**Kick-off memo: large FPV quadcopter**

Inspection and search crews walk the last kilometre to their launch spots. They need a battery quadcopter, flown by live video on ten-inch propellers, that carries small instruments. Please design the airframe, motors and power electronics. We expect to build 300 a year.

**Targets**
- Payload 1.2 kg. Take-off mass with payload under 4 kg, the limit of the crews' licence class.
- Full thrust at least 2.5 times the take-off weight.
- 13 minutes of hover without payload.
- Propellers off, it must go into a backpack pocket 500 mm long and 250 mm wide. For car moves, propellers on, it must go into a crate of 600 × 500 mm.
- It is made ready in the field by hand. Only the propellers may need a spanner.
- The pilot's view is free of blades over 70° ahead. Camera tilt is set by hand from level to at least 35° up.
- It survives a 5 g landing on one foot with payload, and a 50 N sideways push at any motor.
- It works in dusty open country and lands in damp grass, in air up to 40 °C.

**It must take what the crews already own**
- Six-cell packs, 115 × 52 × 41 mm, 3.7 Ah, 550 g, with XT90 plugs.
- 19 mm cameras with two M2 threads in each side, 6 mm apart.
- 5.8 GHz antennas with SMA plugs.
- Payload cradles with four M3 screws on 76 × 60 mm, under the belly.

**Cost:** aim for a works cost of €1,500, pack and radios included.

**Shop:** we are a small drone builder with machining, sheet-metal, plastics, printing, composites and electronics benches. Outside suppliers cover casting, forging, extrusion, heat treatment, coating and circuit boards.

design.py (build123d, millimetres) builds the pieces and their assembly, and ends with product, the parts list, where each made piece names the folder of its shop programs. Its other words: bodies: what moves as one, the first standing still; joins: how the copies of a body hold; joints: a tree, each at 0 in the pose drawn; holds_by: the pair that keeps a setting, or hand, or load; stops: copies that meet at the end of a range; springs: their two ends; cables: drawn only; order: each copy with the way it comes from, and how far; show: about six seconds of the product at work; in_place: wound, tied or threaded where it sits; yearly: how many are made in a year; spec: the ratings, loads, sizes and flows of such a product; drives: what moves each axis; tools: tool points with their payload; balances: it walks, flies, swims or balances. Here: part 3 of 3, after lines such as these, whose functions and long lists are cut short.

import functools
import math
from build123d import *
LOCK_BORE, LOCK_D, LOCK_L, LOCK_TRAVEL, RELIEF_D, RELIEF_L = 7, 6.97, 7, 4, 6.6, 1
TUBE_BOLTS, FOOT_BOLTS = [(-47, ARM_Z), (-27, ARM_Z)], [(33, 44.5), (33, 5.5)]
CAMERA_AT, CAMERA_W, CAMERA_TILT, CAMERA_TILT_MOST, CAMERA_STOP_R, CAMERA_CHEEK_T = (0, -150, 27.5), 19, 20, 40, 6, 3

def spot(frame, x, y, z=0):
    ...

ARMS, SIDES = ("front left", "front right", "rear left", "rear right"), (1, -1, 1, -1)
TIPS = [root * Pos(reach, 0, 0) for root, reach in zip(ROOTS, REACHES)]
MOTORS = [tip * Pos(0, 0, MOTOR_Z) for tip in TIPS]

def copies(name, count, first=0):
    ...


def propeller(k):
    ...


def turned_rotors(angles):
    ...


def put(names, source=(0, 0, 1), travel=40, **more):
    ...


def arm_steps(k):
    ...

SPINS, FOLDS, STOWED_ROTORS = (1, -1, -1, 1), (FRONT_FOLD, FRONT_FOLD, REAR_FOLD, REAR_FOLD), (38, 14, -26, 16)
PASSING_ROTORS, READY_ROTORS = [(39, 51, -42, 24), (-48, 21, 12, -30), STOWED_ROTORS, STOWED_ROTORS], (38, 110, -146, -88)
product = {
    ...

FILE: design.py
    # Every screw into a metal thread goes in with thread lock.
    "order": [
        {"put": ["Lower plate-1"]}, put(copies("Payload nut", 4), travel=10),
        put(copies("Bay spacer", 10) + copies("Socket spacer", 2) + copies("Root post", 2)), put(copies("Floor screw", 12) + copies("Post floor screw", 2), (0, 0, -1), 15),
        *[step for k in range(4) for step in arm_steps(k)], put(copies("Belly foot", 4), (0, 0, -1), 10),
        put(copies("Stack screw", 4), (0, 0, -1), 35), put(copies("Stack nut", 4)),
        {"group": "speed controller", "steps": [{"put": ["Speed controller-1"]}, put(copies("Grommet", 4), travel=10)]}, put(["@speed controller"]), put(copies("Stack spacer", 4)),
        {"group": "flight controller", "steps": [{"put": ["Flight controller-1"]}, put(copies("Grommet", 4, 4), travel=10)]}, put(["@flight controller"]), put(copies("Stack lock nut", 4)),
        put(["Power socket-1"]), put(copies("Socket screw", 2)),  # every lead is soldered while the bay is open
        put(["Capacitor-1"]), {"put": ["Capacitor tie-1"], "in_place": "tied"}, put(["Video transmitter-1", "Receiver-1"]), put(copies("Transmitter screw", 4), (0, 0, -1), 15),
        put(copies("Dipole element", 2), (0, 0, -1), 10), put(copies("Dipole screw", 2)),
        {"group": "camera", "steps": [{"put": ["Camera-1", "Camera lens-1"]}, put(["Camera cheek left-1"], (1, 0, 0), 10), put(["Camera cheek right-1"], (-1, 0, 0), 10),
                                      *[put(copies(name, 2, first), (side, 0, 0), 15) for first, side in ((0, 1), (2, -1)) for name in ("Camera washer", "Camera screw")]]}, put(["@camera"]),
        {"group": "side jack", "steps": [{"put": ["Antenna bracket-1"]}, put(["Bulkhead jack-2"], (-1, 0, 0), 15), put(["Bulkhead collar-2"], (1, 0, 0), 15)]}, put(["@side jack"]),
        put(copies("Root strap", 2) + copies("Root cap", 2)), put(copies("Strap screw", 4) + copies("Cap screw", 2) + copies("Pivot screw", 2)),
        {"group": "deck", "steps": [
            {"put": ["Deck-1"]}, put(["Bulkhead jack-1"], (0, 0, -1), 20), put(["Bulkhead collar-1"], travel=15), put(["Battery pad-1", "Tail bracket-1"], travel=15),
            put(copies("Bracket screw", 2, 4), travel=15), put(copies("Bracket nut", 2), (0, 0, -1), 15)]},
        put(["@deck"]), put(copies("Post washer", 2) + copies("Deck washer", 4)),
        put(copies("Deck screw", 6) + copies("Bracket screw", 4) + copies("Block deck screw", 2) + copies("Pivot deck screw", 2) + copies("Post screw", 2)),
        put(["Rod plug-1", "Rod antenna-1"], travel=15), put(["Stalk elbow-1", "Stalk antenna-1"], (1, 0, 0), 8),
        put(["Battery-1"], travel=60), {"put": ["Battery strap-1"], "in_place": "threaded"},
        put([propeller(k) for k in range(4)]), put(copies("Propeller washer", 4)), put(copies("Propeller nut", 4)),
        put(["Battery plug-1"], travel=20),  # last, so that no motor can start under the spanner
    ],
    "show": [
        {"move": {f"{name} lock": LOCK_TRAVEL for name in ARMS} | turned_rotors(READY_ROTORS), "seconds": 0.5},
        {"move": {f"{name} fold": fold for name, fold in zip(ARMS, FOLDS)} | turned_rotors(STOWED_ROTORS), "seconds": 1.2},
        {"move": {f"{name} lock": 0 for name in ARMS}, "seconds": 0.3},
        {"move": {f"{name} lock": LOCK_TRAVEL for name in ARMS}, "seconds": 0.3},
        {"move": {f"{name} fold": 0 for name in ARMS} | turned_rotors(READY_ROTORS), "seconds": 1.2},
        {"move": {f"{name} lock": 0 for name in ARMS} | {"camera tilt": CAMERA_TILT_MOST - CAMERA_TILT}, "seconds": 0.6},
        {"move": {f"{name} rotor": 2160 for name in ARMS} | {"camera tilt": 0}, "seconds": 2.5, "steady": True},
    ],
    "spec": {"grams": 2300, "volts": 22.2, "watts": 325, "run_hours": 0.2,
             "loads": [{"on": f"Motor base-{k + 1}", "newtons": 25, "way": [0, 0, 1], "at": spot(MOTORS[k], 0, 0)} for k in range(4)]
             + [{"on": "Foot rib-3", "newtons": 170, "way": [0, 0, 1], "at": spot(TIPS[2], FOOT_BOLTS[1][0], 0, FOOT_BOLTS[1][1])}]},  # a landing on one foot: 5 g with payload
}
